**Workshop component handler: a self-propelled machine with a work table and a boom**

**Who needs it, and why**
- A maintenance contractor that fits suspension struts and cylinders to haul trucks and dozers at several mine workshops.
- The overhead crane can hand a strut over, but cannot reach in under the truck's deck.
- Its own fitters repair the machine on site, with merchants' bearings, seals and oil fittings.

**On the boom**
- Hold a 1,000 kg strut by its plain body, which has no eye or ledge. Bodies are 230 to 300 mm and 340 to 400 mm in diameter.
- Hold it upright, its middle 2.8 to 4.3 m above the floor and, at every such height, at least 2.7 m ahead of the front axle.
- Turn it between lying and upright.
- Bring it to its bolt holes with the machine standing still.
- Carry other parts of up to 1,000 kg from a hook.

**On the table**
- Carry 3,000 kg, never together with a boom load.
- Raise it by 250 mm, move it 50 mm to either side, and tilt it lengthwise through 10° at any height.
- Take existing fixtures, which use M16 screws on multiples of 150 mm.
- Lift small parts aboard: 300 kg at 1.2 m.

**Moving about**
- At most 2.6 m wide with the wheels straight, and 8.5 t.
- Pass 3.2 m doors with the boom down.
- Travel at 1.5 km/h, and steer laden at a standstill.
- Keep every wheel on a floor that is 60 mm out from side to side.
- Work an eight-hour shift where there is no mains supply.
- Live with grit and hosing down.

**Safety**
- The operator walks beside it. Anyone guiding the load can stop it.
- The stop meets ISO 13849-1, PL d, and every load stays held.

**Making it**
- Six a year.
- The maker is a small heavy-fabrication shop with a few welder-fitters. It has no dies, moulds or patterns for single parts.

**Design reasoning**

**1. What the strut asks of the machine**

The hard case is 1,000 kg far ahead of the front axle. I carry it out to 3.6 m, so that 2.7 m is still there at the upper heights. A strut swung 30° to the side at full extension also twists the machine: 9.81 kN × 2.965 m × sin 30° = 14.5 kNm. The 3,000 kg table load is central and easier on the structure, but it needs a clear table. So the boom stands on a tower that unbolts.

**2. Keeping a strut upright while it rises**

A single telescopic boom would turn the strut by 55° as it rises from 4° to 59°, and a wrist would have to undo all of it. I use two links, one above the other, 2,520 mm long at the top. To keep the arm level over that whole range, the lower link only changes from about 2,550 to 2,580 mm. Making it telescopic gives that correction, and head tilt as well.

- Lift: one 160 mm cylinder at 60 bar pushes 121 kN on a least lever of 0.658 m, which gives 79 kNm. Payload, arm, head and half the links need about 2,050 kg × 9.81 × 2.51 m = 50 kNm. With head and table tilted I estimate 57.
- Head tilt: two 100 mm cylinders at 125 bar push 196 kN. I estimate 158 kN at the worst angle.
- Swing: 70 kN × 0.191 m = 13.4 kNm, against an estimated 9 kNm with the head tilted.

The lift relief is also a guard. At full reach it stalls at 79 / (9.81 × 2.51) − 1.05 = 2.2 t. With an estimated 3.2 t on the rear axle, the machine tips at 3.2 × 3.2 / 3.62 = 2.8 t. With the boom at 59° the load's lever on the lift is only 1.30 m, so the guard there is still to be worked out.

**3. An arm that reaches in**

A 200 mm square tube slides 800 mm in a 250 mm one, both with 12 mm walls. At full reach the two sets of acetal pads are 293 mm apart. The payload presses the two lower mouth pads with 66 kN, or 7.4 MPa on the flat faces that chamfers and insert holes leave. The pads run dry, because grease would hold grit.

**4. Gripping a body that has no ledge**

Powered jaws for 230 to 400 mm would need room on both sides of the strut, just where the truck is tight. Two wire rope slings need little. They draw the strut into a rubber-lined saddle. Four M16 bolts at 15 kN, up to 15° off line, press with 4 × 15 × cos 15° = 58 kN. At a friction of 0.4 that holds 23 kN, 2.4 times the weight. Oil can cut friction below 9.81 / 58 = 0.17, so a rated strap under the strut's foot must back up the slings until the bolts hold. It must lie clear of the faces that bolt up, which is still to be checked on each type of strut. Its anchors on the saddle, its length and its way past the slings are still to be worked out. The 720 mm slings serve the small struts and the 1,020 mm ones the large.

A rotary actuator of 2.8 kNm rolls the saddle 90° each way. The valves leave it 180 of the 207 bar, so with 1,000 kg the strut's centre of mass must lie within 2.8 × 180 / 207 / 9.81 = 0.248 m of the roll axis. The hook takes the saddle and nose's place on the same four M20 threads.

**5. One set of jacks for height and tilt**

A scissor lift would need a second mechanism to tilt. Two front jacks and one rear jack do both. The front pair lifts 2 × 102 kN at 130 bar. Their oil is joined so that they carry alike, which means they cannot resist the 14.5 kNm of twist, about 19 with the arm's weight and the side shift. A 250 × 150 mm column in a padded sleeve takes that. The table slides sideways on two 80 mm chromed shafts of quenched and tempered 42CrMo4. I estimate 300 MPa in the front one at the rated load. The set screws' holes notch it where it bends most, so its fatigue life must be worked out.

**6. Steering without rolling**

Inboard wheel motors and outboard bearings leave no room beside the wheel, so each hood turns on a kingpin 425 mm behind the axle. The tyre then scrubs at 431 mm. With the load drawn in and the boom raised, that takes 2 × 0.7 × 28 kN × 0.431 m = 17 kNm. At the outer lock it takes an estimated 22 kNm, and about 25 at full reach, where each front wheel carries about 32 kN. A 90 kN cylinder would have only 23 kNm there, and friction in the kingpins' bushes would take up what it has over 22. Full reach thus asks for 90 × 25 / 22 = 102 kN, and a tenth more for the estimates makes 112 kN. That gives 33 kNm straight ahead and 29 at the outer lock. At 207 bar a 90 mm bore would pull only 99 kN; the 100 mm bore pulls 130, and port reliefs hold it to 112.

Each cheek of the cylinder's forks takes 56 kN, 55 mm from its weld: 56 × 0.055 = 3.1 kNm, or about 80 MPa. The fork pins see about 310 MPa. If the left wheel is blocked, the track rod takes most with the right wheel at its inner lock: 112 × 0.231 / 0.138 = 187 kN. This puts about 310 MPa in the collars of its studs, close to the 325 at which S355 of that thickness yields, so their welds get a 13 mm throat, and the studs themselves need a stronger weldable steel before release.

The rear axle rocks 4° on one pin, which gives 1,080 × sin 4° = 75 mm across its wheels.

**7. Power, oil lines and stopping**

A battery fails where there is no charger, so a 25 kW diesel drives the pump: 60 l/min at 207 bar is 20.7 kW. Five proportional valves sit on the chassis and five on the tower, so only a pressure and a return hose feed the whole boom. Lines hang in loops at the joints. The roll hoses run in one rolling fold inside the arm.

Every cylinder has a counterbalance valve. The roll actuator still needs one, and the wheel motors need spring-applied brakes; neither is in the model yet. Stop buttons on the control box, both front corners, the arm, the radio and a second, stop-only radio for whoever guides the load open two channels. These cut the valves, dump the pump and stop the engine.

**8. Making six a year**

- Frames: S355 plate and hollow section, cut and welded. Castings would need patterns.
- Pivots: bored in line after welding, because welds pull. Link eyes are faced to 80 mm in 100 mm forks, and the bushes' flanges and chosen shims take up the rest.
- Pins: 42CrMo4, turned, hardened and ground. Bushes: turned bronze.
- Pads: milled or turned acetal.
- Manifolds: drilled aluminium bar.
- Covers and oil tank: cut and folded S235.
- Bought: cylinders, motors, engine, pump, valves, service crane, slings and standard bearings (BS2-2216 and 6212).

**9. Assembly and service**

1. Weld, bore and paint the frames; press in the bushes.
2. Pin on the rear axle, wheel hoods and steering.
3. Fit column, cradle, shafts and jacks; shim the table on its four blocks.
4. Fit the power pack and controls.
5. Bolt on the tower with twelve M16; pin and shim links and head.
6. Build the arm on a bench, bolt it on, then add nose and saddle.
7. Fill, bleed, test the stops and proof load.

Pins come out after one flag screw. Main pivots and shaft bushes have grease nipples, and the shaft blocks have wipers.

**10. Check against the brief**

| Target | Verdict |
|---|---|
| 1,000 kg strut | Lift, tilt and swing forces met; a sure hold on an oily strut missed until the foot strap has its anchors; grip and structure to be tested |
| Strut diameters | Both ranges served by the slings; to be tested |
| 2.8 to 4.3 m high | Met: about 2.4 to 4.8 m |
| 2.7 m ahead | Met: 2.8 m at 4.3 m height, 3.0 m with the table raised |
| Lying to upright | 90° each way, met within the 0.248 m limit; whether each strut can be held that near its centre of mass is to be checked on its drawing |
| Fine placing | Met by shift, swing, telescope, lift and tilt; accuracy to be tested |
| 1,000 kg on hook | Met by the 2 t hook; to be proof loaded |
| 3,000 kg on table | Jacks suffice: 29 kN of load, against 102 kN from any one of them at 130 bar; to be proof loaded |
| Lift; side movement | Met: 261 mm of the jacks' 300 mm; 60 mm each way |
| 10° tilt at any height | Met: 12.5° in mid lift, 10° at both ends; the jacks' full stroke would leave 8.5° at the bottom and 9.5° at the top, so the controller stops the lift 1,100 × sin 1.5° = 29 mm above the bottom and 1,100 × sin 0.5° = 10 mm below the top |
| M16 fixtures | Met: 99 holes, nine columns of eleven at 150 mm, because three columns 450 mm apart would take only some fixtures; screws must end within the 25 mm plate, because the cradle slides 5 mm under it |
| 300 kg at 1.2 m | Met by the 0.8 t·m crane, 0.55 t at 1.44 m; its 2 t hook hangs from a yoke pinned in the jib's 40 mm hole, and comes off after use, because under the lowered jib it would strike the radio receiver as the crane swings |
| Width; mass | Met: 2.36 m; 7.6 t estimated |
| 3.2 m door | Met: about 3.0 m over the boom's hoses |
| 1.5 km/h | Not shown: 1.5 km/h needs 14.2 turns a minute, so each motor may take at most 60 / (2 × 14.2) = 2.1 l a turn; its size is still to be fixed |
| Steering at standstill | Met by estimate over the whole lock: 29 kNm at the outer end, against 102 × 0.257 = 26 at full reach with the bushes' friction; to be tested |
| 60 mm uneven floor | Met: 75 mm |
| Eight-hour shift | 40 l of fuel; to be tested |
| Grit and hosing | To be tested |
| Site repair | Met for bearings, oil fittings, bushes and pads, and for the seals of the ten cylinders of table, boom and steering, whose housings are to ISO 5597; seals of the roll actuator, wheel motors and crane not yet checked |
| Operator walks beside it | Met by radio control |
| Stop for whoever guides the load | Met: whoever guides the load carries the stop-only radio, on the floor and on the platform alike, and the machine works only while its receiver hears both radios; the arm's button is 2.4 m up or more, and up to 2.965 − 1.1 = 1.9 m behind the strut, so it is only an extra |
| Stop to PL d, loads held | Two channels and the cylinders' holding valves provided; roll valve and wheel brakes missing; to be validated |

I accept three trade-offs, and a fourth, the diesel's exhaust, stays open. Steering moves the nose sideways, so final placing is done with the boom and table. The level arm does not come below about 2.4 m, so the workshop's overhead crane must load the saddle. A bought wheeled platform with rails, its floor adjustable from about 1.2 to 3 m up, goes with the machine for whoever fits the slings, and undoes them at up to 4.3 m once the strut is bolted up. The diesel needs extraction indoors, so its silencer has a 45 mm tail pipe for a heatproof hose to the open air. The buyer must still say where each workshop can lead it out. Taking the boom off breaks the arm's stop lead, so this lead and the boom valves' supply share one 10-pole plug under the control box. For table work a bridging plug takes its place: it closes both stop channels and leaves the boom's valves dead.

The crane's hook, the guide's radio stop, the platform, the exhaust hose and the bridging plug go with each machine as loose kit and are not drawn. The model that follows still lacks the foot strap and its anchors, the roll valve and the wheel brakes, which hold up its release.

design.py (build123d, millimetres) builds the pieces and their assembly, and ends with product, the parts list, where each made piece names the folder of its shop programs. Part 1 of 7:

FILE: design.py
"""Self-propelled hydraulic component handler: a three-jack work table with a parallel-link boom, a telescopic arm and a strut saddle with slings."""

import functools
import math
from collections import namedtuple

from build123d import *


SIDES = (-1, 1)
X, Y, Z = Vector(1, 0, 0), Vector(0, 1, 0), Vector(0, 0, 1)
sin, cos, tan = (lambda angle, f=f: f(math.radians(angle)) for f in (math.sin, math.cos, math.tan))

# Fits, on diameter
PLAY, PRESS = 0.1, 0.09  # bushes and stubs are pressed in with retaining compound
WELD_GAP = 0.2  # the fitter dresses a cut hole until its partner enters
RING_PRESS, RING_PLAY = 0.03, 0.02  # N7 seats of the bearing rings that turn; H7 and g6 seats of those that stand
LEAD_IN = 1
PITCH = {3: 0.5, 5: 0.8, 6: 1, 8: 1.25, 10: 1.5, 12: 1.75, 16: 2, 20: 2.5, 27: 2, 30: 3.5}
CLEAR = {3: 3.2, 5: 5.5, 6: 6.6, 8: 9, 10: 11, 12: 13.5, 16: 17.5, 20: 22, 27: 30}

# Hollow sections to EN 10210: width, height, wall
Section = namedtuple("Section", "w h wall")
CORNER = 1.5  # outside radius, in walls
RAIL, GUIDE, COLUMN, PEDESTAL = Section(200, 300, 10), Section(300, 200, 12), Section(250, 150, 12), Section(250, 250, 8)
TABLE_FRONT_BEAM, TABLE_BEAM = Section(120, 120, 10), Section(60, 120, 5)
SQUARE, OBLONG = Section(100, 100, 6), Section(100, 150, 8)
FRAME, UPPER_RAIL = SQUARE._replace(wall=10), OBLONG._replace(wall=12)
CRADLE_TIE = Section(UPPER_RAIL.h, UPPER_RAIL.w, UPPER_RAIL.wall)  # the same stock laid flat
INNER_RAIL, OUTER_RAIL = Section(90, 90, 8), Section(120, 120, 5)
LOWER_BEAM, SLIDING_BEAM = Section(80, 160, 8), Section(100, 200, 8)
OUTER_ARM, INNER_ARM, NOSE = Section(250, 250, 12), Section(200, 200, 12), Section(180, 180, 8)
CAP_T = 8

# Pins: diameter and grip. The head is the flag: one screw through it holds the pin and keeps it from turning.
Pin = namedtuple("Pin", "d grip")
PIN_HEAD_T, PIN_HEAD_RIM, PIN_TAIL, FLAG_OUT, FLAG_SCREW = 10, 24, 3, 13, 10
LUG_T, HEAVY_LUG_T = 20, 40
SLEEVE_D, SLEEVE_L, SLEEVE_BORE = 130, 370, 86
BUSH_WALL, BUSH_FLANGE_T, FLANGE_ROOM = 7.5, 4.5, 5
SHAFT_BUSH_L, LINK_BUSH_L, LINK_FLANGE_D = 50, 36, 95
SHAFT_PLAY, BUSH_LAND, BUSH_CROWN, GROOVE_W, GROOVE_DEEP = 0.15, 24, 0.15, 4, 1.5  # the crowned bore follows a shaft that bends by 6 mrad
SLEEVE_GAP = SLEEVE_L + 2 * FLANGE_ROOM
EYE_T, EYE_R, EYE_REACH = 90, 55, 110
EYE_GAP = EYE_T + 2 * FLANGE_ROOM
PIVOT_SHIM_T, EYE_FACED_TO = 5, 70  # the link eyes are faced in their weldment, and a shim on each side fills the fork
EYE_W = EYE_T - 2 * PIVOT_SHIM_T
RAM_EYE_W, RAM_GAP, RAM_LUG_R, RAM_LUG_REACH = 40, 41, 45, 65
MAIN_PIN = Pin(80, SLEEVE_GAP + 2 * HEAVY_LUG_T)
BOOM_PIN, FOOT_PIN, RAM_PIN = Pin(60, EYE_GAP + 2 * LUG_T), Pin(60, 190), Pin(40, RAM_GAP + 2 * LUG_T)
WIDE_GAP = 60  # forks in which an eye tips by up to 15 degrees on its spherical bearing
WIDE_PIN, INNER_PIN, HOOK_PIN = Pin(RAM_PIN.d, WIDE_GAP + 2 * LUG_T), Pin(25, INNER_ARM.w), Pin(25, 160)
LOW_HEAD_D, LOW_HEAD_T, LOW_FLAG_AT, LOW_FLAG_SCREW = 56, 6, 21, 6  # the inner arm's pin and its screw pass between the mouth pads
BALL_D, BALL_NECK_D, BALL_EYE_R, BALL_EYE_W = 60, 46, 46, 22  # spherical plain bearings in cylinder eyes
MAIN_LUG_R, MAIN_LUG_REACH, MAIN_LUG_BASE = 70, 100, 148
NIPPLE_D, NIPPLE_PITCH, NIPPLE_THREAD, GREASEWAY_D = 8, 1, 8, 4

# Front wheels and hoods
TYRE_D, TYRE_W, TRACK = 560, 380, 1780
AXLE_Z = TYRE_D / 2
RIM_D, RIM_T, DISC_T, DISC_IN = 500, 16, 20, 20
HUB_D, HUB_L, HUB_BORE = 140, 160, 80
Key = namedtuple("Key", "w h length in_shaft in_hub")
WHEEL_KEY, SADDLE_KEY = Key(22, 14, 140, 9, 5.4), Key(18, 11, 160, 7, 4.4)  # DIN 6885 A
Bearing = namedtuple("Bearing", "bore d w")
FRONT_BEARING, REAR_BEARING = Bearing(80, 140, 40), Bearing(60, 110, 22)  # BS2-2216 and 6212
BEARING_FLOAT = 3  # the motor locates the wheel, and the outer bearing slides in its cap
STUB_COLLAR_D, STUB_COLLAR_L, PULLER, PULLER_THREAD = 100, 42, 20, 30
HOOD_W, HOOD_T, HOOD_SIDE_T, HOOD_BACK_T, HOOD_CHIN_R = 520, 25, 24, 30, 150  # the sides are faced after welding
HOOD_EDGE = 8
HOOD_FRONT, HOOD_BACK, HOOD_LOW, HOOD_TOP = -300, 325, 100, 620
HOOD_PILOT, PILOT_PLAY = 180, 0.15  # the cap centres on its bearing before it is bolted
CAP_D, CAP_FLANGE_T, CAP_SPIGOT, CAP_DOME_D, CAP_DOME_H, CAP_PCD, CAP_BOLTS = 280, 20, 30, 190, 10, 240, 8
MOTOR_D, MOTOR_L, MOTOR_FLANGE_T, MOTOR_PCD, MOTOR_LOBES = 410, 215, 25, 330, 5
DISTRIBUTOR_D, DISTRIBUTOR_L = 130, 100
TIE_LUG_X, TIE_LUG_Y, TIE_LUG_W, TIE_LUG_H = 50, 265, 140, 80

# Steering
KINGPIN_X, KINGPIN_Y, KINGPIN_Z = 820, HOOD_BACK + MAIN_LUG_REACH, 340
STEER_RANGE = (-30, 40)  # the right wheel as the outer and as the inner one
STUD_D, STUD_SPIGOT_D, STUD_SPIGOT, STUD_COLLAR_D, STUD_COLLAR_H, STUD_L, STUD_CAP_D, STUD_CAP_T = 50, 25, 20, 70, 35, 41, 60, 6
TRACK_ROD_Y, TRACK_ROD_D, TRACK_ROD_WALL, TRACK_EYE_R, TRACK_EYE_REACH, TRACK_BUSH_D = 200, 60, 8, 40, 70, 55
TRACK_END_D, TRACK_END_OUT, TRACK_END_IN = 50, 210, 40
STEER_REACH, STEER_EYE_Y = 55, 260  # the cylinder's pins stand so far off the walls that carry their forks
STEER_LAP, STEER_LUG_HEEL, STEER_LUG_TOE, STEER_SNIPE = 90, 40, 20, 25

# Chassis
RAIL_Z, RAIL_FRONT, CHASSIS_END = 330, KINGPIN_Y + MAIN_LUG_REACH + LUG_T, 4000
RAIL_LOW, RAIL_TOP, RAIL_IN, RAIL_OUT = RAIL_Z - RAIL.h / 2, RAIL_Z + RAIL.h / 2, KINGPIN_X - RAIL.w / 2, KINGPIN_X + RAIL.w / 2
NOSE_PLATE_R, NOSE_PLATE_T, NOSE_PLATE_Z = 90, 30, (200, 430)
TAIL_T, TAIL_H = 40, 350
DECK_FRONT, DECK_T = 2150, 15
DECK_Z = RAIL_TOP + DECK_T
JACK_PIN_Z, JACK_REACH, REAR_JACK_Y = 125, 100, 1925
GIMBAL_RING, TRUNNION_COLLAR, TRUNNION_D, TRUNNION_ROOM = (270, 205, 100), (144, 144, 70), 50, 8  # the rear jack hangs by its middle in a gimbal
GIMBAL_GAP, GIMBAL_REACH, GIMBAL_LUG_T, GIMBAL_LAP, GIMBAL_FINGER = 274, 115, 25, 90, 30
MARKER_X, MARKER_Y, MARKER_H, MARKER_BRACKET_T = 970, 900, 170, 12
STOP_STATION, STOP_BEHIND, ARM_STOP_AT = (68, 68, 53), 170, 1100  # behind each marker lamp, and on the arm's left side

# Rear axle
WHEELBASE, REAR_TYRE_D, REAR_TYRE_W, REAR_TRACK = 3200, 400, 200, 1080
ROCK, ROCK_STOP_X = 4, 330
AXLE_HALF, AXLE_H, AXLE_GAP, AXLE_END_T, REAR_COLLAR_D = 395, 180, 160, 30, 76
REAR_CAP_D, REAR_CAP_T, REAR_SPACER_D, AXLE_BULKHEAD_H = 76, 10, 72, 120

# Table, in the frame of its front cross shaft
SHAFT_Y, SHAFT_Z, TABLE_TILT = 830, 915, 5.5
LIFT_RANGE, TILT_RANGE, SHIFT = (-100, 200), (-4, 8.5), 60
JACK_X = 570
SHAFT_D, SHAFT_L, SHAFT_SPAN, SHAFT_EYE_R = 80, 1210, 1330, 65
GUIDE_LOW, GUIDE_TOP, GUIDE_COLLAR, COLUMN_LOW, COLUMN_LUG_REACH = 80, 720, (340, 230), 180, 95
SPINE_X, SPINE_EYE_REACH, SHIFT_ARM_LAP, SHIFT_ARM_T = COLUMN.w / 2 + 1, 70, 250, 80
SPINE_TIES = (SPINE_EYE_REACH + SHIFT_ARM_LAP / 2, 750)  # the front tie backs the shift arm, so that both spines take its moment
REAR_JACK_AT, REAR_JACK_UP, CRADLE_WEB_UNDER = 1100, 20, 48
BLOCK_X, BLOCK_L, BLOCK_SCREW_Y, WIPER_T, WIPER_GRIP, SHIM_T = 445, 180, 65, 5, 0.3, 2
BLOCK_T = SHAFT_BUSH_L + 2 * WIPER_T
BLOCK_SCREW, FLOAT_HOLE = 12, 14.5  # the blocks line up on their shafts before the screws are tightened
SET_SCREW, SET_SCREW_L, DOG_D, DOG_L, DIMPLE_D = 12, 30, 8.5, 6, 8.6  # ISO 4028; the dog stands in a drilled hole of the shaft
TABLE_W, TABLE_FRONT, TABLE_BACK, TABLE_T, TABLE_UNDER, TABLE_LIP = 1520, -235, 1515, 25, 70, 20
TABLE_TOP = TABLE_UNDER + TABLE_T
GRID, GRID_COLUMNS, GRID_ROWS = 150, range(-4, 5), range(-1, 10)  # M16 fixture holes
SHIFT_Y, SHIFT_Z, SHIFT_LUG_X = -175, -215, -300
LAMP_X, LAMP_SIDE, LAMP_DEPTH = 326, 130, 45
LAMP_FOOT, LAMP_SCREW_BACK = (40, 50, 4), 34  # it reaches back under the beam
BEAM_HOLE_X, BEAM_HOLE_DOWN, BEAM_HOLE_D = 560, 15, 10
GUARD_Y, GUARD_W, GUARD_T = 1480, 110, 10

# Wear pads: length, width, thickness; they run dry, and each is faced to leave 0.5 to the tube as measured
Pad = namedtuple("Pad", "length w t")
ARM_PAD, RAIL_PAD, WIDE_PAD = Pad(100, 50, 12.5), Pad(160, 50, 9.5), Pad(160, 84, 9.5)
ARM_PAD_X, COLUMN_PAD_X, PAD_IN, TAIL_PAD_IN, ARM_PAD_PITCH, TAIL_PAD_SINK = (56, 56), (80, 31), 60, 52, 44, 2.5
RAIL_PAD_IN, RAIL_PAD_PITCH, WIDE_PAD_PITCH = 130, 130, 60
Insert = namedtuple("Insert", "screw d pitch length")
ARM_INSERT, RAIL_INSERT = Insert(8, 12, 1.5, 9), Insert(6, 10, 1.5, 7)
PUCK_D, PUCK_STEM_D, PUCK_IN = 50, 20, 50  # shut in by the outer rail

# Tower, in the table's frame
LINK_X, PIVOT_Y, PIVOT_Z, PIVOT_SPACING = 375, 1235, 1470, 420
POST_FRONT, POST_TOP, BASE_FRONT = 1320, 1965, -100
BASE_TOP = TABLE_TOP + SQUARE.h
POST_IN = LINK_X - OBLONG.w / 2
BRACE_X, BRACE_FOOT, BRACE_END, BRACE_ANGLE = POST_IN - SQUARE.w / 2, -5, 1440, 35
STRUT_L, BRACE_TIE_AT, PROP_Y = 700, 300, 420
MID_BEAM_Z, PANEL_T = 830, 6
CHEEK_R, CHEEK_REACH, CHEEK_H = 60, 130, 150
FOOT_AT, FOOT_REACH, FOOT_R, FOOT_T, FOOT_BASE = 425, 215, 62, 80, (-170, 200)
TAB_ROWS, TAB_BOLT_X, TAB_OUT, TAB_L, TAB_R = (1, 4, 7), 3 * GRID, 500, 230, 25
JUNCTION_X, JUNCTION_Z, JUNCTION, JUNCTION_SCREWS = 410, 725, (130, 150, 80), ((-35, -90), (-35, 90))

# Boom; lengths run along each link from its tower pivot
LINK_L, BOOM_ANGLE, BOOM_RANGE = 2520, 38, (-34, 21)
LIFT_SPARE = 1  # degrees of stroke left under the lowest boom, so that the oil still carries the load
UPPER_BEAMS = (740, 1180, 1900)
HEAD_LUG_REACH, HEAD_LUG_BASE = 80, 80
HEAD_EAR_REACH, HEAD_EAR_LAP, HEAD_EAR_FINGER, HEAD_BRACKET_BASE = 180, 60, 24, (-32, 220)  # the upper pivots stand back, which keeps the linkage off its dead centre
INNER_RAIL_L, OUTER_RAIL_L = 2200, 970
LOWER_BEAM_AT, SLIDING_BEAM_AT, DOUBLER_W, DOUBLER_T, DOUBLER_SCREWS = 1225, 2190, 210, 6, (144, 100)
BEAM_EYE_X, BEAM_EYE_AT = -183, 2130
BEAM_DROP = (INNER_RAIL.h - LOWER_BEAM.w) / 2
TILT_RAM_X, HEAD_RANGE = 137, (-50, 190)

# Head frame, about its middle
FRAME_W, FRAME_H = 1040, 500
DIAGONAL_ANGLE, DIAGONAL_Z = 23, -545
DIAGONAL_MITRE, WEDGE_L, WEDGE_T = 60, 200, 16  # a wedge fills what the saw cannot mitre
CLEVIS_X, CLEVIS_TOP, CLEVIS_FRONT_T, CLEVIS_BACK_T, CLEVIS_SOLE_T = (-550, -115), -465, 10, 20, 12
ANCHOR_X, ANCHOR_Z, ANCHOR_RISE, SWING_SLANT = -240, -445, 45, 49  # the fork stands between the lower link's rails
SWING, TILLER_R, TILLER_OFF, TILLER_Z = 30, 390, -190, -20  # the offset evens out the cylinder's leverage
TILLER_T, TILLER_GAP, TILLER_END, TILLER_END_T = 20, 80, 130, 30  # two plates and a rib make a box with the sleeve and the carrier
WEB_Z, WEB_W, WEB_T = 130, 300, 20

# Arm; lengths run forward from the swing pin
CARRIER_AT, CARRIER_T, FLANGE_T = 80, 35, 25
ROOT_W, ROOT_H, ROOT_CORNER, ROOT_BOLTS, ROOT_SCREW = 540, 460, 35, (420, 340), 27
HOSE_HOLES = ((-78, 60, 60), (78, 60, 60))
ROOT_AT = CARRIER_AT + CARRIER_T + FLANGE_T
MOUTH_AT, COLLAR_W = 1350, 280
GUSSET_L, GUSSET_T, GUSSET_X = 300, 16, 100
LIFTING_LUGS_AT, LIFTING_LUG_REACH = (520, 740), 45
INNER_ARM_L, TIP_AT, TELESCOPE_RANGE = 1230, 1855, (-480, 320)
TELESCOPE_EYE_IN, TELESCOPE_EYE_R = 70, 30
HAND_HOLE, HAND_COVER, HAND_COVER_T, HAND_SCREW_Y = 100, (160, 116), 3, 66
PIPE_D, PIPE_X, PIPE_Y, PIPES_END_AT = 10, 76, (52, 74), 40  # steel pipes of the telescope cylinder, for itself and for the roll; they end behind the carrier
LOOP_X, LOOP_ANCHOR_AT, LOOP_FOLD_AT, LOOP_CLAMP_AT = 62, 1130, 940, 1500  # the roll hoses' rolling fold
COUPLER_X, COUPLER_Y, COUPLER_D, COUPLER_L = 25, 10, 28, 95  # on the back of the roll actuator
NOSE_HOLE, NOSE_HOLE_AT, NOSE_COVER, NOSE_SCREW_OUT = 120, 100, (176, 140), 76  # a hand hole over the couplers
TIP_W, TIP_H, TIP_R, TIP_BOLTS, TIP_HOLE = 384, 280, 25, (256, 176), 130
NOSE_AT, NOSE_L, NOSE_RIB_T = TIP_AT + 2 * FLANGE_T, 350, 12
ROLL, ROLL_D, ROLL_L, ROLL_BOLTS, ROLL_BOLT, ROLL_SHAFT_D = 90, 150, 240, 136, 16, 60
ROLL_AT = NOSE_AT + NOSE_L + LUG_T

# Saddle and slings; lengths run forward from the saddle's back
SADDLE_AT, SADDLE_H, SADDLE_T = ROLL_AT + 35, 180, 16
SEAT_AT, SEAT_R, SEAT_T, SEAT_ANGLE, HORN_D = 200, 135, 16, 50, 32
LINING_T, LINING_WINDOW = 5, 25.5  # nitrile rubber of 90 Shore A, bonded on; half the angle of its window over the hub
SHELL_AT, SHELL_R = SEAT_AT - LINING_T, SEAT_R + LINING_T
HORN_X = (SHELL_R + HORN_D / 2) * sin(SEAT_ANGLE) + HORN_D / 2 * cos(SEAT_ANGLE)
HORN_AT = SHELL_AT + SHELL_R - (SHELL_R + HORN_D / 2) * cos(SEAT_ANGLE) + HORN_D / 2 * sin(SEAT_ANGLE)
SADDLE_SIDE, SEAT_H = HORN_X + SADDLE_T / 2, SADDLE_H - 2 * SADDLE_T
SADDLE_HUB_D, SADDLE_HUB_L, SADDLE_RECESS_D, SADDLE_CAP_D, SADDLE_CAP_T = 120, 175, 100, 90, 8
HUB_SCREW, HUB_SCREW_L, HUB_SCREWS_AT, HUB_SCREW_HOLE = 16, 70, (75, 155), 22  # from below on to the shaft, from above on to the key
# A sling at each of two heights goes round the strut from shackle to shackle, and the long nuts of its draw bolts take up 210 of its length.
# The bolts stand in an upright swivel bar on each side, which turns them into the rope's line; the edge of the saddle's back keeps their tails off the nose.
# Drawn to 15 kN (48 N m on the nuts), the two slings press the wiped strut into the lining with 58 kN, which holds 2350 kg at a friction of 0.4.
DRAW_X, DRAW_Y, DRAW_EYES_AT = 205, 50, (100, 170)  # lower and upper
DRAW_D, DRAW_L, DRAW_EYE_D, DRAW_EYE_W, DRAW_EYE_BORE = 16, 220, 34, 19, 18  # the eye leaves a shackle's pin the 2 mm that rigging wants
LONG_NUT_L, SADDLE_BACK_W = 3 * DRAW_D, 2 * (DRAW_X - DRAW_D)  # DIN 6334
SWIVEL_AT, SWIVEL_D, SWIVEL_L, SWIVEL_EAR_R = 45, 40, SADDLE_H + 2, 35
SWIVEL_FLATS, SWIVEL_SPOT_D, SWIVEL_THREAD = 32, 32, 18
SWIVEL_HOLE = SWIVEL_D + 1  # the bar hangs loosely in its two ears, as rigging does
SHACKLE_WIRE, SHACKLE_BOW, SHACKLE_JAW, SHACKLE_L, SHACKLE_EAR_D = 13, 33, 21, 48, 30
SLING_D, SLING_LENGTHS, SLING_LEANS = 12, (720, 1020), (13, -17)  # for struts of 230 to 300 and of 340 to 400
THIMBLE_R, THIMBLE_WIRE, THIMBLE_DROP, THIMBLE_SEAT, LINK_PLAY, FERRULE_D, FERRULE_L = 28, 14, 62, 52, 0.3, 26, 70

# Hook attachment, standing on the floor
STAND_X, STAND_Y, HOOK_PIN_Y, HOOK_PIN_Z = -30, -170, -70, 355
TIP_SCREW, TIP_SCREW_L = 20, 45  # it stands on the tips of its four screws
HOOK_HOLE = 100  # for the capped ends of the roll hoses
HOOK_EYE_R, HOOK_EYE_WIRE, HOOK_DROP, HOOK_R, HOOK_WIRE = 36, 26, 215, 40, 36

# Power pack
COVER_X, COVER_W, COVER_FRONT, COVER_L, COVER_TOP, COVER_T, COVER_R, COVER_LIFT = 490, 860, 2900, 1080, 1320, 3, 20, 50
BULKHEAD_T, COVER_SCREW_Z = 16, (100, 600)
VENTS, VENT_PITCH, VENT_W, VENT_H, VENT_Z = 10, 50, 16, 260, 430
NOTCH_Y, NOTCH_TOP, NOTCH_R = (2950, 3290), 970, 50  # open to the cover's lower edge, so that it lifts off over the hoses
DOOR, DOOR_AT, HATCH, HATCH_AT, LID_LAP, KNOB_IN = (700, 540), (600, 400), (500, 480), 780, 45, 20  # openings in the cover's right side and roof
COVER_EYE_X, COVER_EYE_Y = 350, 480  # over its centre of gravity
ENGINE_Y, ENGINE_FEET, MOUNT_D, MOUNT_H, CRANK_Z, PUMP_FACE = 3540, (400, 440), 70, 45, 240, 370
PUMP_PILOT, PUMP_BOLTS, PUMP_L, PUMP_Y = 101.6, 146, 190, 3050  # SAE B
COOLER, COOLER_BOLTS = (520, 520, 90), (560, 400)
SILENCER, SILENCER_X, SILENCER_Z, SILENCER_BOLTS = (170, 270, 120), 885, 1255, ((-105, -90), (-105, 30))
TAIL_PIPE_D, TAIL_PIPE_L, TAIL_PIPE_UP = 45, 60, 60  # on the silencer's right side, for a hose to the open air
RECEIVER, RECEIVER_X, TRANSMITTER, TRANSMITTER_X, RADIO_Y = (235, 160, 140), 500, (200, 150, 80), 735, 3030
TANK_X, TANK_FRONT, TANK_W, TANK_H, TANK_L, TANK_T, TANK_R = -660, 2850, 480, 410, 750, 5, 15
TANK_FLOOR_T, TANK_TOE, TANK_PORTS, TANK_PORT_D, TANK_PORT_BOLTS = 6, 45, (200, 400, 600, 75), 80, 110
TANK_BOSS_T, TANK_THREAD, DRAIN_Y, DRAIN_Z, DRAIN_BOSS_D, DRAIN_BOSS_T, DRAIN_HOLE = 20, 11, 100, 28, 45, 16, 20
FUEL_TANK, FUEL_TANK_Y, BATTERY, BATTERY_AT = (360, 300, 420), 3830, (350, 175, 190), (-660, 2660)
EMERGENCY_PUMP, EMERGENCY_PUMP_AT = (130, 300, 130), (-250, 2720)
EAR, EAR_T = 20, 8  # mounting ears of the bought boxes

# Valves and controls
MANIFOLD, STATIONS, STATION_PITCH, MANIFOLD_BOLTS = (320, 80, 138), 5, 48, (256, 60)
VALVE_BOLTS = ((-15.5, -20.25), (15.5, -20.25), (-16.25, 20.25), (16.25, 20.25))  # ISO 4401 size 03
VALVE_H, VALVE_PORT_D, VALVE_AB, VALVE_PT_X, VALVE_PT_Y = 45, 7, (-7.55, 9.95), 10.4, 1.25  # ISO 4401 size 03
Port = namedtuple("Port", "d pitch deep bore spot across hose_end")
WORK_PORT, MAIN_PORT = Port(16.66, 1.337, 14, 8, 28, 22, 56), Port(26.44, 1.814, 18, 15.5, 42, 32, 75)  # G3/8 and G3/4 to ISO 1179-1
PORT_Z, SPOT_DEEP, SENSOR_L = 114, 1, 56
GALLERY_D, GALLERIES = 18, ((12, 84), (-12, 42))  # pressure and tank
MAIN_MANIFOLD_X, MAIN_MANIFOLD_Z, TOWER_MANIFOLD_X = 550, 820, -60
LOOM_HOLE, GROMMET_WALL, GROMMET_LIP, TRIM_LIP = 80, 3, 3, 10
BULKHEAD_HOLES = ((-300, 420, LOOM_HOLE), (360, 730, 44))  # cables, exhaust
DIVIDER, DIVIDER_X, DIVIDER_Y = (140, 80, 60), (380, 590), 2480
BOX, BOX_X, BOX_Z, BOX_WALL, BOX_FLOOR, BOX_BOLTS = (400, 270, 130), 310, 1150, 4, 10, (430, 200)
GLANDS, GLAND_BORE = range(-170, 146, 45), 14
CONTROLLER, CONTROLLER_AT = (130, 150, 45), (-60, 30)
BOARD, BOARD_AT, BOARD_HOLES = (100, 90, 1.6), (100, 10), (90, 80)
TERMINALS = {"battery": (26, -38), "valves": (-26, -38), "logic": (0, -38), "channel 1": (22, 38), "channel 2": (-22, 38)}  # two poles each
TERMINAL_PITCH = 5.08
STOP_AT, RESET_AT, STOP_D = (120, 80), (-120, -80), 22
SAFETY_RELAY, SAFETY_RELAY_AT = (100, 40, 70), (-172, 0)
INCLINOMETER, DECK_SENSOR_AT, HEAD_SENSOR_Z = (50, 40, 25), (-230, 2480), 80

# Service crane
CRANE_X, CRANE_Y, CRANE_FOOT, CRANE_PLATE, CRANE_BOLTS = -160, 3500, 1780, 320, 260
CRANE_SLEW, CRANE_DROOP, SLEW_RANGE, LUFF_RANGE = -30, 65, (-100, 100), (0, 75)
CRANE_BASE_H, CRANE_COLUMN, CRANE_PIVOT, JIB_L = 125, 170, (230, 910), 1250
CRANE_RAM_FOOT, JIB_LUG = (135, 185), (240, -118)


# ---------------------------------------------------------------- places

def frame(origin, axis=Z, toward=X):
    return Plane(origin=origin, x_dir=toward, z_dir=axis).location


def side(x, y, z):
    """A plate that stands lengthwise, its thickness toward +x."""
    return frame((x, y, z), X, Y)


def front(x, y, z):
    """A plate that stands across, its thickness toward -y."""
    return frame((x, y, z), -Y, X)


FLIP = Rot(180, 0, 0)


def facing(place, way, out):
    return place * (FLIP if way < 0 else Pos()) * Pos(0, 0, out)


def both(place, out):
    """Back to back on the axis of a place."""
    return [facing(place, way, out) for way in SIDES]


def spot(place, x=0, y=0, z=0):
    return (place * Pos(x, y, z)).position


def way_of(place, x=0, y=0, z=1):
    return spot(place, x, y, z) - place.position


def corners(w, h):
    return [(a * w / 2, b * h / 2) for a in SIDES for b in SIDES]


def polar(pcd, count, start=0):
    return [(pcd / 2 * cos(start + 360 * k / count), pcd / 2 * sin(start + 360 * k / count)) for k in range(count)]


def ears(box):
    return [(s * (box[0] / 2 + EAR / 2), 0) for s in SIDES]


def on(place, points, z=0):
    return [place * Pos(x, y, z) for x, y in points]


def around(section, z):
    """The four faces of a tube that runs along z; x lies along the tube, z points outward."""
    return [Rot(0, 0, 90 * k) * frame((0, -size / 2, z), -Y, Z) for k, size in enumerate((section.h, section.w) * 2)]


def turned_about(point, centre, axis, angle):
    return centre + (point - centre).rotate(Axis((0, 0, 0), axis), angle)


WHEELS = [frame((s * TRACK / 2, 0, AXLE_Z), X * s, Z) for s in SIDES]
MOTORS = [facing(wheel, -1, HOOD_W / 2) for wheel in WHEELS]
BEARING_CAPS = [facing(wheel, 1, HOOD_W / 2) for wheel in WHEELS]
KINGPINS = [frame((s * KINGPIN_X, KINGPIN_Y, KINGPIN_Z), Z, -Y) for s in SIDES]
STUDS = [Pos(s * TRACK / 2, TRACK_ROD_Y, HOOD_TOP) for s in SIDES]
TRACK_L, TRACK_R = (spot(stud, z=STUD_COLLAR_H + STUD_L / 2) for stud in STUDS)
STEER_PINS = [Pos(GUIDE.w / 2 + RAM_LUG_REACH, SHAFT_Y + JACK_REACH - STEER_REACH, KINGPIN_Z), frame(((TRACK - HOOD_W) / 2 - STEER_REACH, STEER_EYE_Y, KINGPIN_Z), Z, Y)]
STEER_FOOT, STEER_EYE = (pin.position for pin in STEER_PINS)
ROCKER = frame((0, WHEELBASE, REAR_TYRE_D / 2), Y, Z)
REAR_WHEELS = [frame((s * REAR_TRACK / 2, WHEELBASE, REAR_TYRE_D / 2), X * s, Z) for s in SIDES]
ROCK_STOP_H = RAIL_TOP - REAR_TYRE_D / 2 - AXLE_H / 2 / cos(ROCK) - ROCK_STOP_X * tan(ROCK)

TABLE = Pos(0, SHAFT_Y, SHAFT_Z) * Rot(-TABLE_TILT, 0, 0)
JACK_FEET = [side(s * JACK_X, SHAFT_Y, JACK_PIN_Z) for s in SIDES]
GIMBAL = side(0, REAR_JACK_Y, RAIL_Z)
REAR_JACK_PIN = TABLE * frame((0, REAR_JACK_AT, REAR_JACK_UP), -Y, X)
SHIFT_PINS = [TABLE * frame((SPINE_X + SHAFT_BUSH_L - RAM_LUG_REACH, SHIFT_Y, SHIFT_Z), -Y, X), TABLE * frame((SHIFT_LUG_X, SHIFT_Y, SHIFT_Z), Y, Z)]
BLOCKS = [TABLE * frame((s * BLOCK_X, y, 0), X * s, Z) for y in (0, SHAFT_SPAN) for s in SIDES]
BEAM_Z, BEAM_FRONT, BEAM_OUT = TABLE_UNDER - TABLE_BEAM.h / 2, TABLE_FRONT + TABLE_LIP, TABLE_W / 2 - TABLE_LIP


def brace_place(x):
    return TABLE * frame((x, BRACE_FOOT, BASE_TOP), (0, cos(BRACE_ANGLE), sin(BRACE_ANGLE)), (0, -sin(BRACE_ANGLE), cos(BRACE_ANGLE)))


LIFT_FOOT = brace_place(0) * frame((SQUARE.w / 2 + FOOT_REACH, 0, FOOT_AT), Y, -X)
TOWER_PIVOTS = [TABLE * frame((s * LINK_X, PIVOT_Y, PIVOT_Z + up), X * s, Y) for up in (PIVOT_SPACING, 0) for s in SIDES]
UPPER = Pos(spot(TABLE, 0, PIVOT_Y, PIVOT_Z + PIVOT_SPACING)) * Rot(90 - BOOM_ANGLE, 0, 0)
HEAD = Pos(spot(UPPER, z=LINK_L) - Vector(0, SQUARE.w / 2 + HEAD_EAR_REACH, PIVOT_SPACING / 2))
HEAD_PIVOTS = [HEAD * frame((s * LINK_X, SQUARE.w / 2 + reach, up * PIVOT_SPACING / 2), X * s, -Y) for up, reach in ((1, HEAD_EAR_REACH), (-1, HEAD_LUG_REACH)) for s in SIDES]
LOWER_ROOT, LOWER_TIP = spot(TABLE, 0, PIVOT_Y, PIVOT_Z), spot(HEAD, 0, SQUARE.w / 2 + HEAD_LUG_REACH, -PIVOT_SPACING / 2)
LOWER, LOWER_L = frame(LOWER_ROOT, LOWER_TIP - LOWER_ROOT, X), (LOWER_TIP - LOWER_ROOT).length
RAIL_MOUTH = LOWER_L - EYE_REACH - CAP_T - OUTER_RAIL_L
LINK_EYES = [link * frame((s * LINK_X, 0, at), X, Z * way) for link, at, way in ((UPPER, 0, 1), (UPPER, LINK_L, -1), (LOWER, 0, 1), (LOWER, LOWER_L, -1)) for s in SIDES]
LIFT_EYE = UPPER * frame((0, -OBLONG.h / 2 - HEAD_LUG_REACH, UPPER_BEAMS[0]), X, Y)
TILT_FEET = [LOWER * frame((s * TILT_RAM_X, -BEAM_DROP, LOWER_BEAM_AT + LOWER_BEAM.h / 2 + RAM_LUG_REACH), X * s, -Z) for s in SIDES]
TILT_EYES = [LOWER * frame((s * TILT_RAM_X, -BEAM_DROP, SLIDING_BEAM_AT - SLIDING_BEAM.h / 2 - RAM_LUG_REACH), X * s, Z) for s in SIDES]

FRAME_IN, BAR_Z = FRAME_W / 2 - SQUARE.w, (FRAME_H - SQUARE.h) / 2
DIAGONAL = HEAD * frame((-FRAME_IN, 0, DIAGONAL_Z), (cos(DIAGONAL_ANGLE), 0, sin(DIAGONAL_ANGLE)), (-sin(DIAGONAL_ANGLE), 0, cos(DIAGONAL_ANGLE)))
DIAGONAL_L = (-FRAME_H / 2 - WEDGE_T - DIAGONAL_Z) / sin(DIAGONAL_ANGLE)


def diagonal_edge(x, way):
    """Height of the diagonal's upper (1) or lower (-1) face."""
    return DIAGONAL_Z + (x + FRAME_IN) * tan(DIAGONAL_ANGLE) + way * SQUARE.h / 2 / cos(DIAGONAL_ANGLE)


OUTRIGGER_LOW = diagonal_edge(-FRAME_IN - SQUARE.w / 2, -1)
SWING_PIN = HEAD * frame((0, -SQUARE.w / 2 - MAIN_LUG_REACH, 0), Z, Y)
SWING_FOOT = spot(HEAD, ANCHOR_X, SQUARE.w / 2 + CLEVIS_BACK_T + RAM_LUG_REACH, ANCHOR_Z)
SWING_EYE = spot(SWING_PIN, TILLER_R, TILLER_OFF, TILLER_Z)
SWING_RAM_PINS = [frame(point, Vector(sin(SWING_SLANT), 0, -cos(SWING_SLANT)) * way, -Y) for point, way in ((SWING_FOOT, 1), (SWING_EYE, -1))]
ARM = frame(SWING_PIN.position, -Y, X)
SADDLE = ARM * Pos(0, 0, SADDLE_AT)
INNER_TAIL = TIP_AT - INNER_ARM_L
TELESCOPE_PINS = [ARM * frame((0, 0, ROOT_AT + RAM_LUG_REACH), -X, -Z), ARM * frame((0, 0, TIP_AT - TELESCOPE_EYE_IN), X, Y)]
SWIVELS = [SADDLE * frame((s * DRAW_X, 0, SWIVEL_AT), Y, X) for s in SIDES]
DRAW_PLACES = [(s, way * DRAW_Y, eye_at) for way, eye_at in zip(SIDES, DRAW_EYES_AT) for s in SIDES]
SHACKLES = [SADDLE * frame((s * DRAW_X, y - (DRAW_EYE_BORE - DRAW_D) / 2 + LINK_PLAY, eye_at), Y, X * s) for s, y, eye_at in DRAW_PLACES]
BOW_DROP = DRAW_D / 2 + SHACKLE_L - SHACKLE_BOW / 2
THIMBLE_OUT = (SHACKLE_BOW - THIMBLE_WIRE) / 2 - LINK_PLAY
SLING_SEATS = [shackle * Pos(way * THIMBLE_OUT * sin(THIMBLE_SEAT), 0, -BOW_DROP - THIMBLE_OUT * cos(THIMBLE_SEAT)) * Rot(0, lean, 0) for shackle in SHACKLES for way, lean in zip(SIDES, SLING_LEANS)]
SLING_EYES = [seat * Pos(0, 0, -THIMBLE_R) * Rot(0, 0, 90) for seat in SLING_SEATS]
SLEEVES = [*KINGPINS, ROCKER, SWING_PIN]

STAND = Pos(STAND_X, STAND_Y, TIP_SCREW_L - FLANGE_T)
HOOK_PIVOT = STAND * frame((0, HOOK_PIN_Y, HOOK_PIN_Z), X, -Z)
BULKHEAD = front(COVER_X, COVER_FRONT, DECK_Z)
COVER = Pos(COVER_X, COVER_FRONT, DECK_Z + COVER_LIFT)
COVER_H = COVER_TOP - DECK_Z - COVER_LIFT
COVER_LIDS = [(COVER * frame((COVER_W / 2, *DOOR_AT), X, Y), DOOR), (COVER * Pos(0, HATCH_AT, COVER_H), HATCH)]
ENGINE = Pos(COVER_X, ENGINE_Y, DECK_Z)
PUMP = ENGINE * front(0, -PUMP_FACE, CRANK_Z)
COOLER_PLACE = front(COVER_X, COVER_FRONT + COVER_L - BULKHEAD_T, DECK_Z + VENT_Z)
TANK = Pos(TANK_X, TANK_FRONT, DECK_Z + TANK_FLOOR_T)
TANK_TOPS = [TANK * Pos(0, y, TANK_H + TANK_BOSS_T) for y in TANK_PORTS]
DRAIN = TANK * frame((-TANK_W / 2, DRAIN_Y, DRAIN_Z), -X, Y)
TANK_BOLTS = [(x, TANK_L / 2 + y) for x, y in corners(TANK_W - 2 * TANK_TOE, TANK_L + TANK_TOE)]
MANIFOLDS = [front(MAIN_MANIFOLD_X, COVER_FRONT, MAIN_MANIFOLD_Z), TABLE * Pos(TOWER_MANIFOLD_X, POST_FRONT + OBLONG.w / 2, MID_BEAM_Z + OBLONG.h / 2)]
STATION_X = [(k - (STATIONS - 1) / 2) * STATION_PITCH for k in range(STATIONS)]
WORK_PORTS = [frame((x, s * (MANIFOLD[1] / 2 - SPOT_DEEP), PORT_Z), Y * s, X) for x in STATION_X for s in SIDES]
END_PORTS = [frame((s * (MANIFOLD[0] / 2 - SPOT_DEEP), y, z), X * s, Y) for s in SIDES for y, z in GALLERIES]
DIVIDERS = [Pos(x, DIVIDER_Y, DECK_Z) for x in DIVIDER_X]
CONTROL_BOX = front(BOX_X, COVER_FRONT, BOX_Z)
RELAY_PLACE = Pos(*SAFETY_RELAY_AT, BOX_FLOOR) * Rot(0, 0, 90)
STOP_STATIONS = [*(frame((s * MARKER_X, MARKER_Y + STOP_BEHIND, RAIL_TOP + MARKER_BRACKET_T), Z, Y) for s in SIDES), ARM * frame((-OUTER_ARM.w / 2, 0, ARM_STOP_AT), -X, Z)]
JUNCTION_BOX = TABLE * front(JUNCTION_X, POST_FRONT, JUNCTION_Z)
DECK_UNITS = [(Pos(TANK_X, FUEL_TANK_Y, DECK_Z), FUEL_TANK), (Pos(*BATTERY_AT, DECK_Z), BATTERY), (Pos(*EMERGENCY_PUMP_AT, DECK_Z), EMERGENCY_PUMP), (Pos(*DECK_SENSOR_AT, DECK_Z), INCLINOMETER), *((place, DIVIDER) for place in DIVIDERS)]
RADIOS = [(Pos(x, RADIO_Y, COVER_TOP) * Rot(0, 0, 90), (box[1], box[0], box[2])) for x, box in ((RECEIVER_X, RECEIVER), (TRANSMITTER_X, TRANSMITTER))]
BOOM_SENSOR = UPPER * frame((0, OBLONG.h / 2, UPPER_BEAMS[1]), Y, X)
HEAD_SENSOR = HEAD * frame((FRAME_IN, 0, HEAD_SENSOR_Z), -X, Z)
LAMP = TABLE * front(LAMP_X, BEAM_FRONT, TABLE_UNDER - TABLE_FRONT_BEAM.h)
CRANE_BASE = Pos(CRANE_X, CRANE_Y, CRANE_FOOT)
CRANE = CRANE_BASE * Rot(0, 0, CRANE_SLEW - 90)
JIB = CRANE * Pos(CRANE_PIVOT[0], 0, CRANE_PIVOT[1]) * Rot(0, CRANE_DROOP, 0)
CRANE_FOOT_PIN, CRANE_EYE, LUFF_AXIS = spot(CRANE, CRANE_RAM_FOOT[0], 0, CRANE_RAM_FOOT[1]), spot(JIB, JIB_LUG[0], 0, JIB_LUG[1]), way_of(CRANE, 0, -1, 0)

# Cylinders. neck, floor, valve, top: from the foot pin to the barrel's start, its chamber, its valve and its end; out: how far the rod stands out as drawn.
Ram = namedtuple("Ram", "bore rod tube neck floor valve top closed stroke out place")
RAM_BASE, SENSOR_BASE, RAM_PISTON, VALVE_BLOCK, FERRULE_X = 20, 55, 45, (70, 40, 80), 18  # the thicker base holds a position transducer's head


def ram(bore, rod, tube, neck, top, foot, eye, pin, lengths, base=RAM_BASE, valve=None):
    return Ram(bore, rod, tube, neck, neck + base, valve or neck + 25, top, min(lengths), max(lengths) - min(lengths), (eye - foot).length - min(lengths), frame(foot, eye - foot, pin))


def pushing(foot, eye, travel):
    return [(eye - foot).length + t for t in travel]


def swinging(foot, eye, centre, axis, angles):
    return [(turned_about(eye, centre, axis, a) - foot).length for a in angles]


FRONT_JACKS = [ram(100, 50, 120, 55, 565, foot.position, Vector(foot.position.X, SHAFT_Y, SHAFT_Z), -X, [SHAFT_Z - JACK_PIN_Z + t for t in LIFT_RANGE], SENSOR_BASE) for foot in JACK_FEET]
# The rear jack gives lift and tilt together: its stroke reaches from the lowest table as drawn to the highest table lying level.
# Its barrel hangs as low as the guide sleeve: 55 of base, 45 of piston, the stroke and 80 of gland.
REAR_JACK = ram(100, 50, 120, GUIDE_LOW - RAIL_Z, 335, GIMBAL.position, REAR_JACK_PIN.position, -Y,
                [(turned_about(REAR_JACK_PIN.position, TABLE.position, X, tilt) + Z * lift - GIMBAL.position).length for tilt, lift in zip((0, TABLE_TILT), LIFT_RANGE)], SENSOR_BASE, valve=60)
STEER_RAM = ram(100, 45, 115, 50, 508, STEER_FOOT, STEER_EYE, -Z, swinging(STEER_FOOT, STEER_EYE, KINGPINS[1].position, Z, STEER_RANGE))
SHIFT_RAM = ram(63, 32, 75, 48, 305, *(p.position for p in SHIFT_PINS), way_of(TABLE, 0, 1, 0), pushing(*(p.position for p in SHIFT_PINS), (-SHIFT, SHIFT)))
LIFT_RAM = ram(160, 90, 195, 100, 935, LIFT_FOOT.position, LIFT_EYE.position, X, swinging(LIFT_FOOT.position, LIFT_EYE.position, UPPER.position, -X, (BOOM_RANGE[0] - LIFT_SPARE, BOOM_RANGE[1])))
TILT_RAMS = [ram(100, 45, 135, 52, 460, foot.position, eye.position, X, pushing(foot.position, eye.position, HEAD_RANGE)) for foot, eye in zip(TILT_FEET, TILT_EYES)]
SWING_RAM = ram(80, 40, 92, 62, 430, SWING_FOOT, SWING_EYE, -Y, swinging(SWING_FOOT, SWING_EYE, SWING_PIN.position, Z, (-SWING, SWING)))
TELESCOPE_RAM = ram(80, 50, 90, 48, 1030, *(p.position for p in TELESCOPE_PINS), X, pushing(*(p.position for p in TELESCOPE_PINS), TELESCOPE_RANGE), SENSOR_BASE)
CRANE_RAM = ram(63, 36, 80, 40, 425, CRANE_FOOT_PIN, CRANE_EYE, LUFF_AXIS, swinging(CRANE_FOOT_PIN, CRANE_EYE, JIB.position, LUFF_AXIS, LUFF_RANGE))


def rod_place(r):
    return r.place * Pos(0, 0, r.out)


# ---------------------------------------------------------------- sketches and features that many pieces share

UP, DOWN = (Align.CENTER, Align.CENTER, Align.MIN), (Align.CENTER, Align.CENTER, Align.MAX)


def outline(*points):
    """A face through corners (x, y), or (x, y, radius) where one is rounded."""
    with BuildSketch() as sketch:
        Polygon(*[p[:2] for p in points], align=None)
        for x, y, radius in (p for p in points if len(p) > 2):
            fillet(sketch.vertices().sort_by_distance((x, y, 0))[0], radius)
    return sketch.sketch


def oblong(w, h, radius=0, at=(0, 0)):
    with BuildSketch() as sketch:
        with Locations(at):
            RectangleRounded(w, h, radius) if radius else Rectangle(w, h)
    return sketch.sketch


def disc(d, at=(0, 0)):
    with BuildSketch() as sketch:
        with Locations(at):
            Circle(d / 2)
    return sketch.sketch

def lug(radius, *base):
    """A round end about the origin, with tangents to the corners of its base, which are listed anticlockwise."""
    first, last = (math.degrees(math.atan2(y, x) + way * math.acos(radius / math.hypot(x, y))) for (x, y), way in ((base[0], -1), (base[-1], 1)))
    start, middle, end = ((radius * cos(a), radius * sin(a)) for a in (first, (first + last) / 2 + 180, last))
    with BuildSketch() as sketch:
        with BuildLine():
            Polyline(start, *base, end)
            ThreePointArc(end, middle, start)
        make_face()
    return sketch.sketch


def even_lug(radius, reach, width):
    return lug(radius, (reach, -width / 2), (reach, width / 2))


def sized(points, d):
    return [(x, y, d) for x, y in points]


def flag_hole(pin):
    return [(pin.d / 2 + FLAG_OUT, 0, FLAG_SCREW)]


def plate(shape, thickness, holes=(), cuts=(), bore=0, drilled=()):
    """A cut plate on z = 0. holes: (x, y, d), right through; bore: a machined seat at the origin, with its lead-in; drilled: (place, d, depth) from a face."""
    with BuildPart() as part:
        with BuildSketch():
            add(shape)
            for cut in cuts:
                add(cut, mode=Mode.SUBTRACT)
            for d in {h[2] for h in holes}:
                with Locations([h[:2] for h in holes if h[2] == d]):
                    Circle(d / 2, mode=Mode.SUBTRACT)
        extrude(amount=thickness)
        if bore:
            with Locations((0, 0, thickness)):
                CounterSinkHole(bore / 2, bore / 2 + LEAD_IN, counter_sink_angle=90)
        for place, d, depth in drilled:
            with Locations(place):
                Cylinder(d / 2, depth, align=DOWN, mode=Mode.SUBTRACT)
    return part.part


def tube(section, length, start=0, end=0, holes=()):
    """A hollow section along z. start, end: mitres; holes: (place on a face, d), through that wall."""
    w, h, wall = section
    spare = w * (abs(tan(start)) + abs(tan(end)))
    with BuildPart() as part:
        with BuildSketch(Plane.XY.offset(-spare)):
            RectangleRounded(w, h, CORNER * wall)
            RectangleRounded(w - 2 * wall, h - 2 * wall, (CORNER - 1) * wall, mode=Mode.SUBTRACT)
        extrude(amount=length + 2 * spare)
        if spare:
            split(bisect_by=Plane((0, 0, 0), z_dir=(-sin(start), 0, cos(start))), keep=Keep.TOP)
            split(bisect_by=Plane((0, 0, length), z_dir=(-sin(end), 0, cos(end))), keep=Keep.BOTTOM)
        for d in {d for _, d in holes}:
            with Locations([place for place, size in holes if size == d]):
                Cylinder(d / 2, wall, align=DOWN, mode=Mode.SUBTRACT)
    return part.part


def end_cap(section, thickness=CAP_T):
    return plate(oblong(section.w, section.h, CORNER * section.wall), thickness)


def gusset(length, height, thickness):
    return plate(outline((12, 0), (length, 0), (length, 10), (25, height), (0, height), (0, 12)), thickness)  # the snipe clears the weld at the root


def turned(*profile):
    """A piece of revolution about z, through corners (r, z), or (r, z, chamfer)."""
    with BuildPart() as part:
        with BuildSketch(Plane.XZ) as half:
            Polygon(*[p[:2] for p in profile], align=None)
            for r, z, size in (p for p in profile if len(p) > 2):
                chamfer(half.vertices().sort_by_distance((r, z, 0))[0], size)
        revolve(axis=Axis.Z)
    return part.part


def ring(bore, d, length, z=0):
    return turned((bore / 2, z, LEAD_IN), (d / 2, z, LEAD_IN), (d / 2, z + length, LEAD_IN), (bore / 2, z + length, LEAD_IN))


def drill_hole(d, depth):
    """The room of a blind hole under z = 0, with the drill's point."""
    return turned((0, 2), (d / 2, 2), (d / 2, -depth), (0, -depth - d / 2 / tan(59)))


def tap_hole(d, depth, pitch=0, core_depth=0):
    """The room of a blind tapped hole under z = 0: the thread, then its core hole and the drill's point."""
    pitch = pitch or PITCH[d]
    core, end = (d - pitch) / 2, core_depth or depth + 3 * pitch
    return turned((0, 0), (d / 2, 0), (d / 2, -depth), (core, -depth), (core, -end), (0, -end - core / tan(59)))


def folded(w, h, length, t, radius, top=(), sides=()):
    """A sheet folded to an upturned U along y, on z = 0. top: openings, in x and y; sides: (side, opening in y and z)."""
    with BuildPart() as part:
        with BuildSketch(Plane.XZ):
            add(outline((-w / 2, 0), (w / 2, 0), (w / 2, h, radius + t), (-w / 2, h, radius + t)))
            add(outline((t - w / 2, 0), (w / 2 - t, 0), (w / 2 - t, h - t, radius), (t - w / 2, h - t, radius)), mode=Mode.SUBTRACT)
        extrude(amount=-length)
        for plane, opening in [(Plane.XY.offset(h), opening) for opening in top] + [(Plane.YZ.offset(s * w / 2), opening) for s, opening in sides]:
            with BuildSketch(plane):
                add(opening)
            extrude(amount=t, both=True, mode=Mode.SUBTRACT)
    return part.part


# ---------------------------------------------------------------- pins, bushes and pads

def greaseway(pin):
    """How deep it runs from the head, and where it comes out."""
    down = min(pin.grip, BOOM_PIN.grip) / 2
    return PIN_HEAD_T + down + GREASEWAY_D / 2, frame((0, (pin.d - PLAY) / 2, -down), Y, X)


def pin_of(pin, greased=False):
    """The head bears on z = 0 and the shank points to -z."""
    r, rim, tip = (pin.d - PLAY) / 2, pin.d / 2 + PIN_HEAD_RIM, -pin.grip - PIN_TAIL
    with BuildPart() as part:
        add(turned((0, PIN_HEAD_T), (rim, PIN_HEAD_T, 2), (rim, 0), (r, 0), (r, tip, 2), (0, tip)))
        with Locations((pin.d / 2 + FLAG_OUT, 0, PIN_HEAD_T)):
            Hole(CLEAR[FLAG_SCREW] / 2, PIN_HEAD_T)
        if greased:  # from the nipple to the bushes
            depth, outlet = greaseway(pin)
            with Locations((0, 0, PIN_HEAD_T)):
                add(tap_hole(NIPPLE_D, NIPPLE_THREAD, NIPPLE_PITCH, depth), mode=Mode.SUBTRACT)
            with Locations(outlet):
                Cylinder(GREASEWAY_D / 2, r, align=DOWN, mode=Mode.SUBTRACT)
    return part.part


def make_main_pin():
    return pin_of(MAIN_PIN)


def make_boom_pin():
    return pin_of(BOOM_PIN, greased=True)


def make_foot_pin():
    return pin_of(FOOT_PIN, greased=True)


def make_ram_pin():
    return pin_of(RAM_PIN, greased=True)


def make_swing_pin():
    return pin_of(WIDE_PIN, greased=True)


def make_inner_arm_pin():
    r, rim, tip = (INNER_PIN.d - PLAY) / 2, LOW_HEAD_D / 2, -INNER_PIN.grip - PIN_TAIL
    with BuildPart() as part:
        add(turned((0, LOW_HEAD_T), (rim, LOW_HEAD_T, LEAD_IN), (rim, 0), (r, 0), (r, tip, 2), (0, tip)))
        with Locations((LOW_FLAG_AT, 0, LOW_HEAD_T)):
            Hole(CLEAR[LOW_FLAG_SCREW] / 2, LOW_HEAD_T)
    return part.part


def make_hook_pin():
    return pin_of(HOOK_PIN)


def seat(d):
    """The bore that takes the bush of a pin or shaft."""
    return d + 2 * BUSH_WALL


def flanged_bush(d, length, flange):
    """The bore closes to d as the bush is pressed in."""
    r, bore = (seat(d) + PRESS) / 2, (d + PRESS) / 2
    return turned((bore, BUSH_FLANGE_T, LEAD_IN), (flange / 2, BUSH_FLANGE_T), (flange / 2, 0), (r, 0), (r, -length, LEAD_IN), (bore, -length, LEAD_IN))


def make_sleeve_bush():
    return flanged_bush(MAIN_PIN.d, SHAFT_BUSH_L, SLEEVE_D - 2 * FLANGE_ROOM)


def make_link_bush():
    return flanged_bush(BOOM_PIN.d, LINK_BUSH_L, LINK_FLANGE_D)


def make_pivot_shim():
    """The fitter picks its thickness, 2 to 8, to leave 0.5 beside each bush's flange in the fork as welded."""
    return plate(disc(LINK_FLANGE_D), PIVOT_SHIM_T, [(0, 0, BOOM_PIN.d + 1)])


BUSH_BORE = SHAFT_D + SHAFT_PLAY + PRESS
BUSH_GREASE_HOLE = frame((-(seat(SHAFT_D) + PRESS) / 2, 0, SHAFT_BUSH_L / 2), -X, Y)


def make_shaft_bush():
    """The bore widens toward both ends, and has a grease groove in its middle."""
    r, bore, middle = (seat(SHAFT_D) + PRESS) / 2, BUSH_BORE / 2, SHAFT_BUSH_L / 2
    half = [(r, middle, LEAD_IN), (bore + BUSH_CROWN + LEAD_IN, middle), (bore + BUSH_CROWN, middle - LEAD_IN), (bore, BUSH_LAND / 2), (bore, GROOVE_W / 2), (bore + GROOVE_DEEP, GROOVE_W / 2)]
    with BuildPart() as part:
        add(turned(*((p[0], middle + s * p[1], *p[2:]) for s in SIDES for p in half[::s])))
        with Locations(BUSH_GREASE_HOLE):
            Cylinder(GREASEWAY_D / 2, BUSH_WALL, align=DOWN, mode=Mode.SUBTRACT)
    return part.part


SLEEVE_NIPPLE, SLEEVE_SEAT_L = frame((0, SLEEVE_D / 2, 0), Y, X), SHAFT_BUSH_L + 2


def make_pivot_sleeve():
    r, bush, end = SLEEVE_D / 2, seat(MAIN_PIN.d) / 2, SLEEVE_L / 2
    step = end - SLEEVE_SEAT_L
    with BuildPart() as part:
        add(turned((r, -end, LEAD_IN), (r, end, LEAD_IN), (bush, end, LEAD_IN), (bush, step), (SLEEVE_BORE / 2, step), (SLEEVE_BORE / 2, -step), (bush, -step), (bush, -end, LEAD_IN)))
        with Locations(SLEEVE_NIPPLE):
            Cylinder(NIPPLE_D / 2, r, align=DOWN, mode=Mode.SUBTRACT)
    return part.part


def make_main_lug():
    return plate(even_lug(MAIN_LUG_R, MAIN_LUG_REACH, MAIN_LUG_BASE), HEAVY_LUG_T, flag_hole(MAIN_PIN), bore=MAIN_PIN.d)


def make_ram_lug():
    return plate(even_lug(RAM_LUG_R, RAM_LUG_REACH, LOWER_BEAM.w), LUG_T, flag_hole(RAM_PIN), bore=RAM_PIN.d)


def pad_of(pad, holes, countersunk=False):
    with BuildPart() as part:
        Box(pad.length, pad.w, pad.t, align=UP)
        chamfer(part.edges().group_by(Axis.Z)[-1], LEAD_IN)
        for x, y, d in holes:
            with Locations((x, y, pad.t)):
                CounterSinkHole(CLEAR[d] / 2, 1.12 * d + TAIL_PAD_SINK, counter_sink_angle=90) if countersunk else Hole(d / 2)
    return part.part


ARM_PAD_SCREWS = [(s * ARM_PAD_PITCH / 2, 0) for s in SIDES]
RAIL_PAD_SCREWS = [(s * RAIL_PAD_PITCH / 2, 0) for s in SIDES]
WIDE_PAD_SCREWS = corners(RAIL_PAD_PITCH, WIDE_PAD_PITCH)


def make_mouth_pad():
    return pad_of(ARM_PAD, sized(ARM_PAD_SCREWS, ARM_INSERT.d))


def make_tail_pad():
    return pad_of(ARM_PAD, sized(ARM_PAD_SCREWS, 10), countersunk=True)


def make_rail_pad():
    return pad_of(RAIL_PAD, sized(RAIL_PAD_SCREWS, RAIL_INSERT.d))


def make_wide_rail_pad():
    return pad_of(WIDE_PAD, sized(WIDE_PAD_SCREWS, RAIL_INSERT.d))


def make_rail_puck():
    r = (PUCK_STEM_D + PRESS) / 2
    return turned((0, RAIL_PAD.t), (PUCK_D / 2, RAIL_PAD.t, LEAD_IN), (PUCK_D / 2, 0), (r, 0), (r, -INNER_RAIL.wall, LEAD_IN), (0, -INNER_RAIL.wall))


def pad_pairs(section, z, apart):
    """Two to a face, near the corners, so that they hold the tube against twisting too. apart: on its wide and its narrow faces."""
    return [face * Pos(0, s * off) for face, off in zip(around(section, z), apart * 2) for s in SIDES]


def pad_screws(faces):
    return [screw for face in faces for screw in on(face, ARM_PAD_SCREWS)]


# Where the pads sit on the tubes that carry them
GUIDE_PADS = pad_pairs(GUIDE, GUIDE_TOP - GUIDE_LOW - PAD_IN, COLUMN_PAD_X)
COLUMN_PADS = pad_pairs(COLUMN, TAIL_PAD_IN, COLUMN_PAD_X)
MOUTH_PADS = pad_pairs(OUTER_ARM, MOUTH_AT - ROOT_AT - PAD_IN, ARM_PAD_X)
TAIL_PADS = pad_pairs(INNER_ARM, TAIL_PAD_IN, ARM_PAD_X)
WIDE_PAD_FACE, *RAIL_PAD_FACES = around(OUTER_RAIL, RAIL_PAD_IN)
RAIL_SCREWS = on(WIDE_PAD_FACE, WIDE_PAD_SCREWS) + [screw for face in RAIL_PAD_FACES for screw in on(face, RAIL_PAD_SCREWS)]
PUCKS = around(INNER_RAIL, INNER_RAIL_L - PUCK_IN)


# ---------------------------------------------------------------- chassis

def make_side_rail():
    return tube(RAIL, CHASSIS_END - TAIL_T - RAIL_FRONT)


def make_cross_member():
    return tube(RAIL, 2 * RAIL_IN)


def make_rail_cap():
    return end_cap(RAIL, LUG_T)
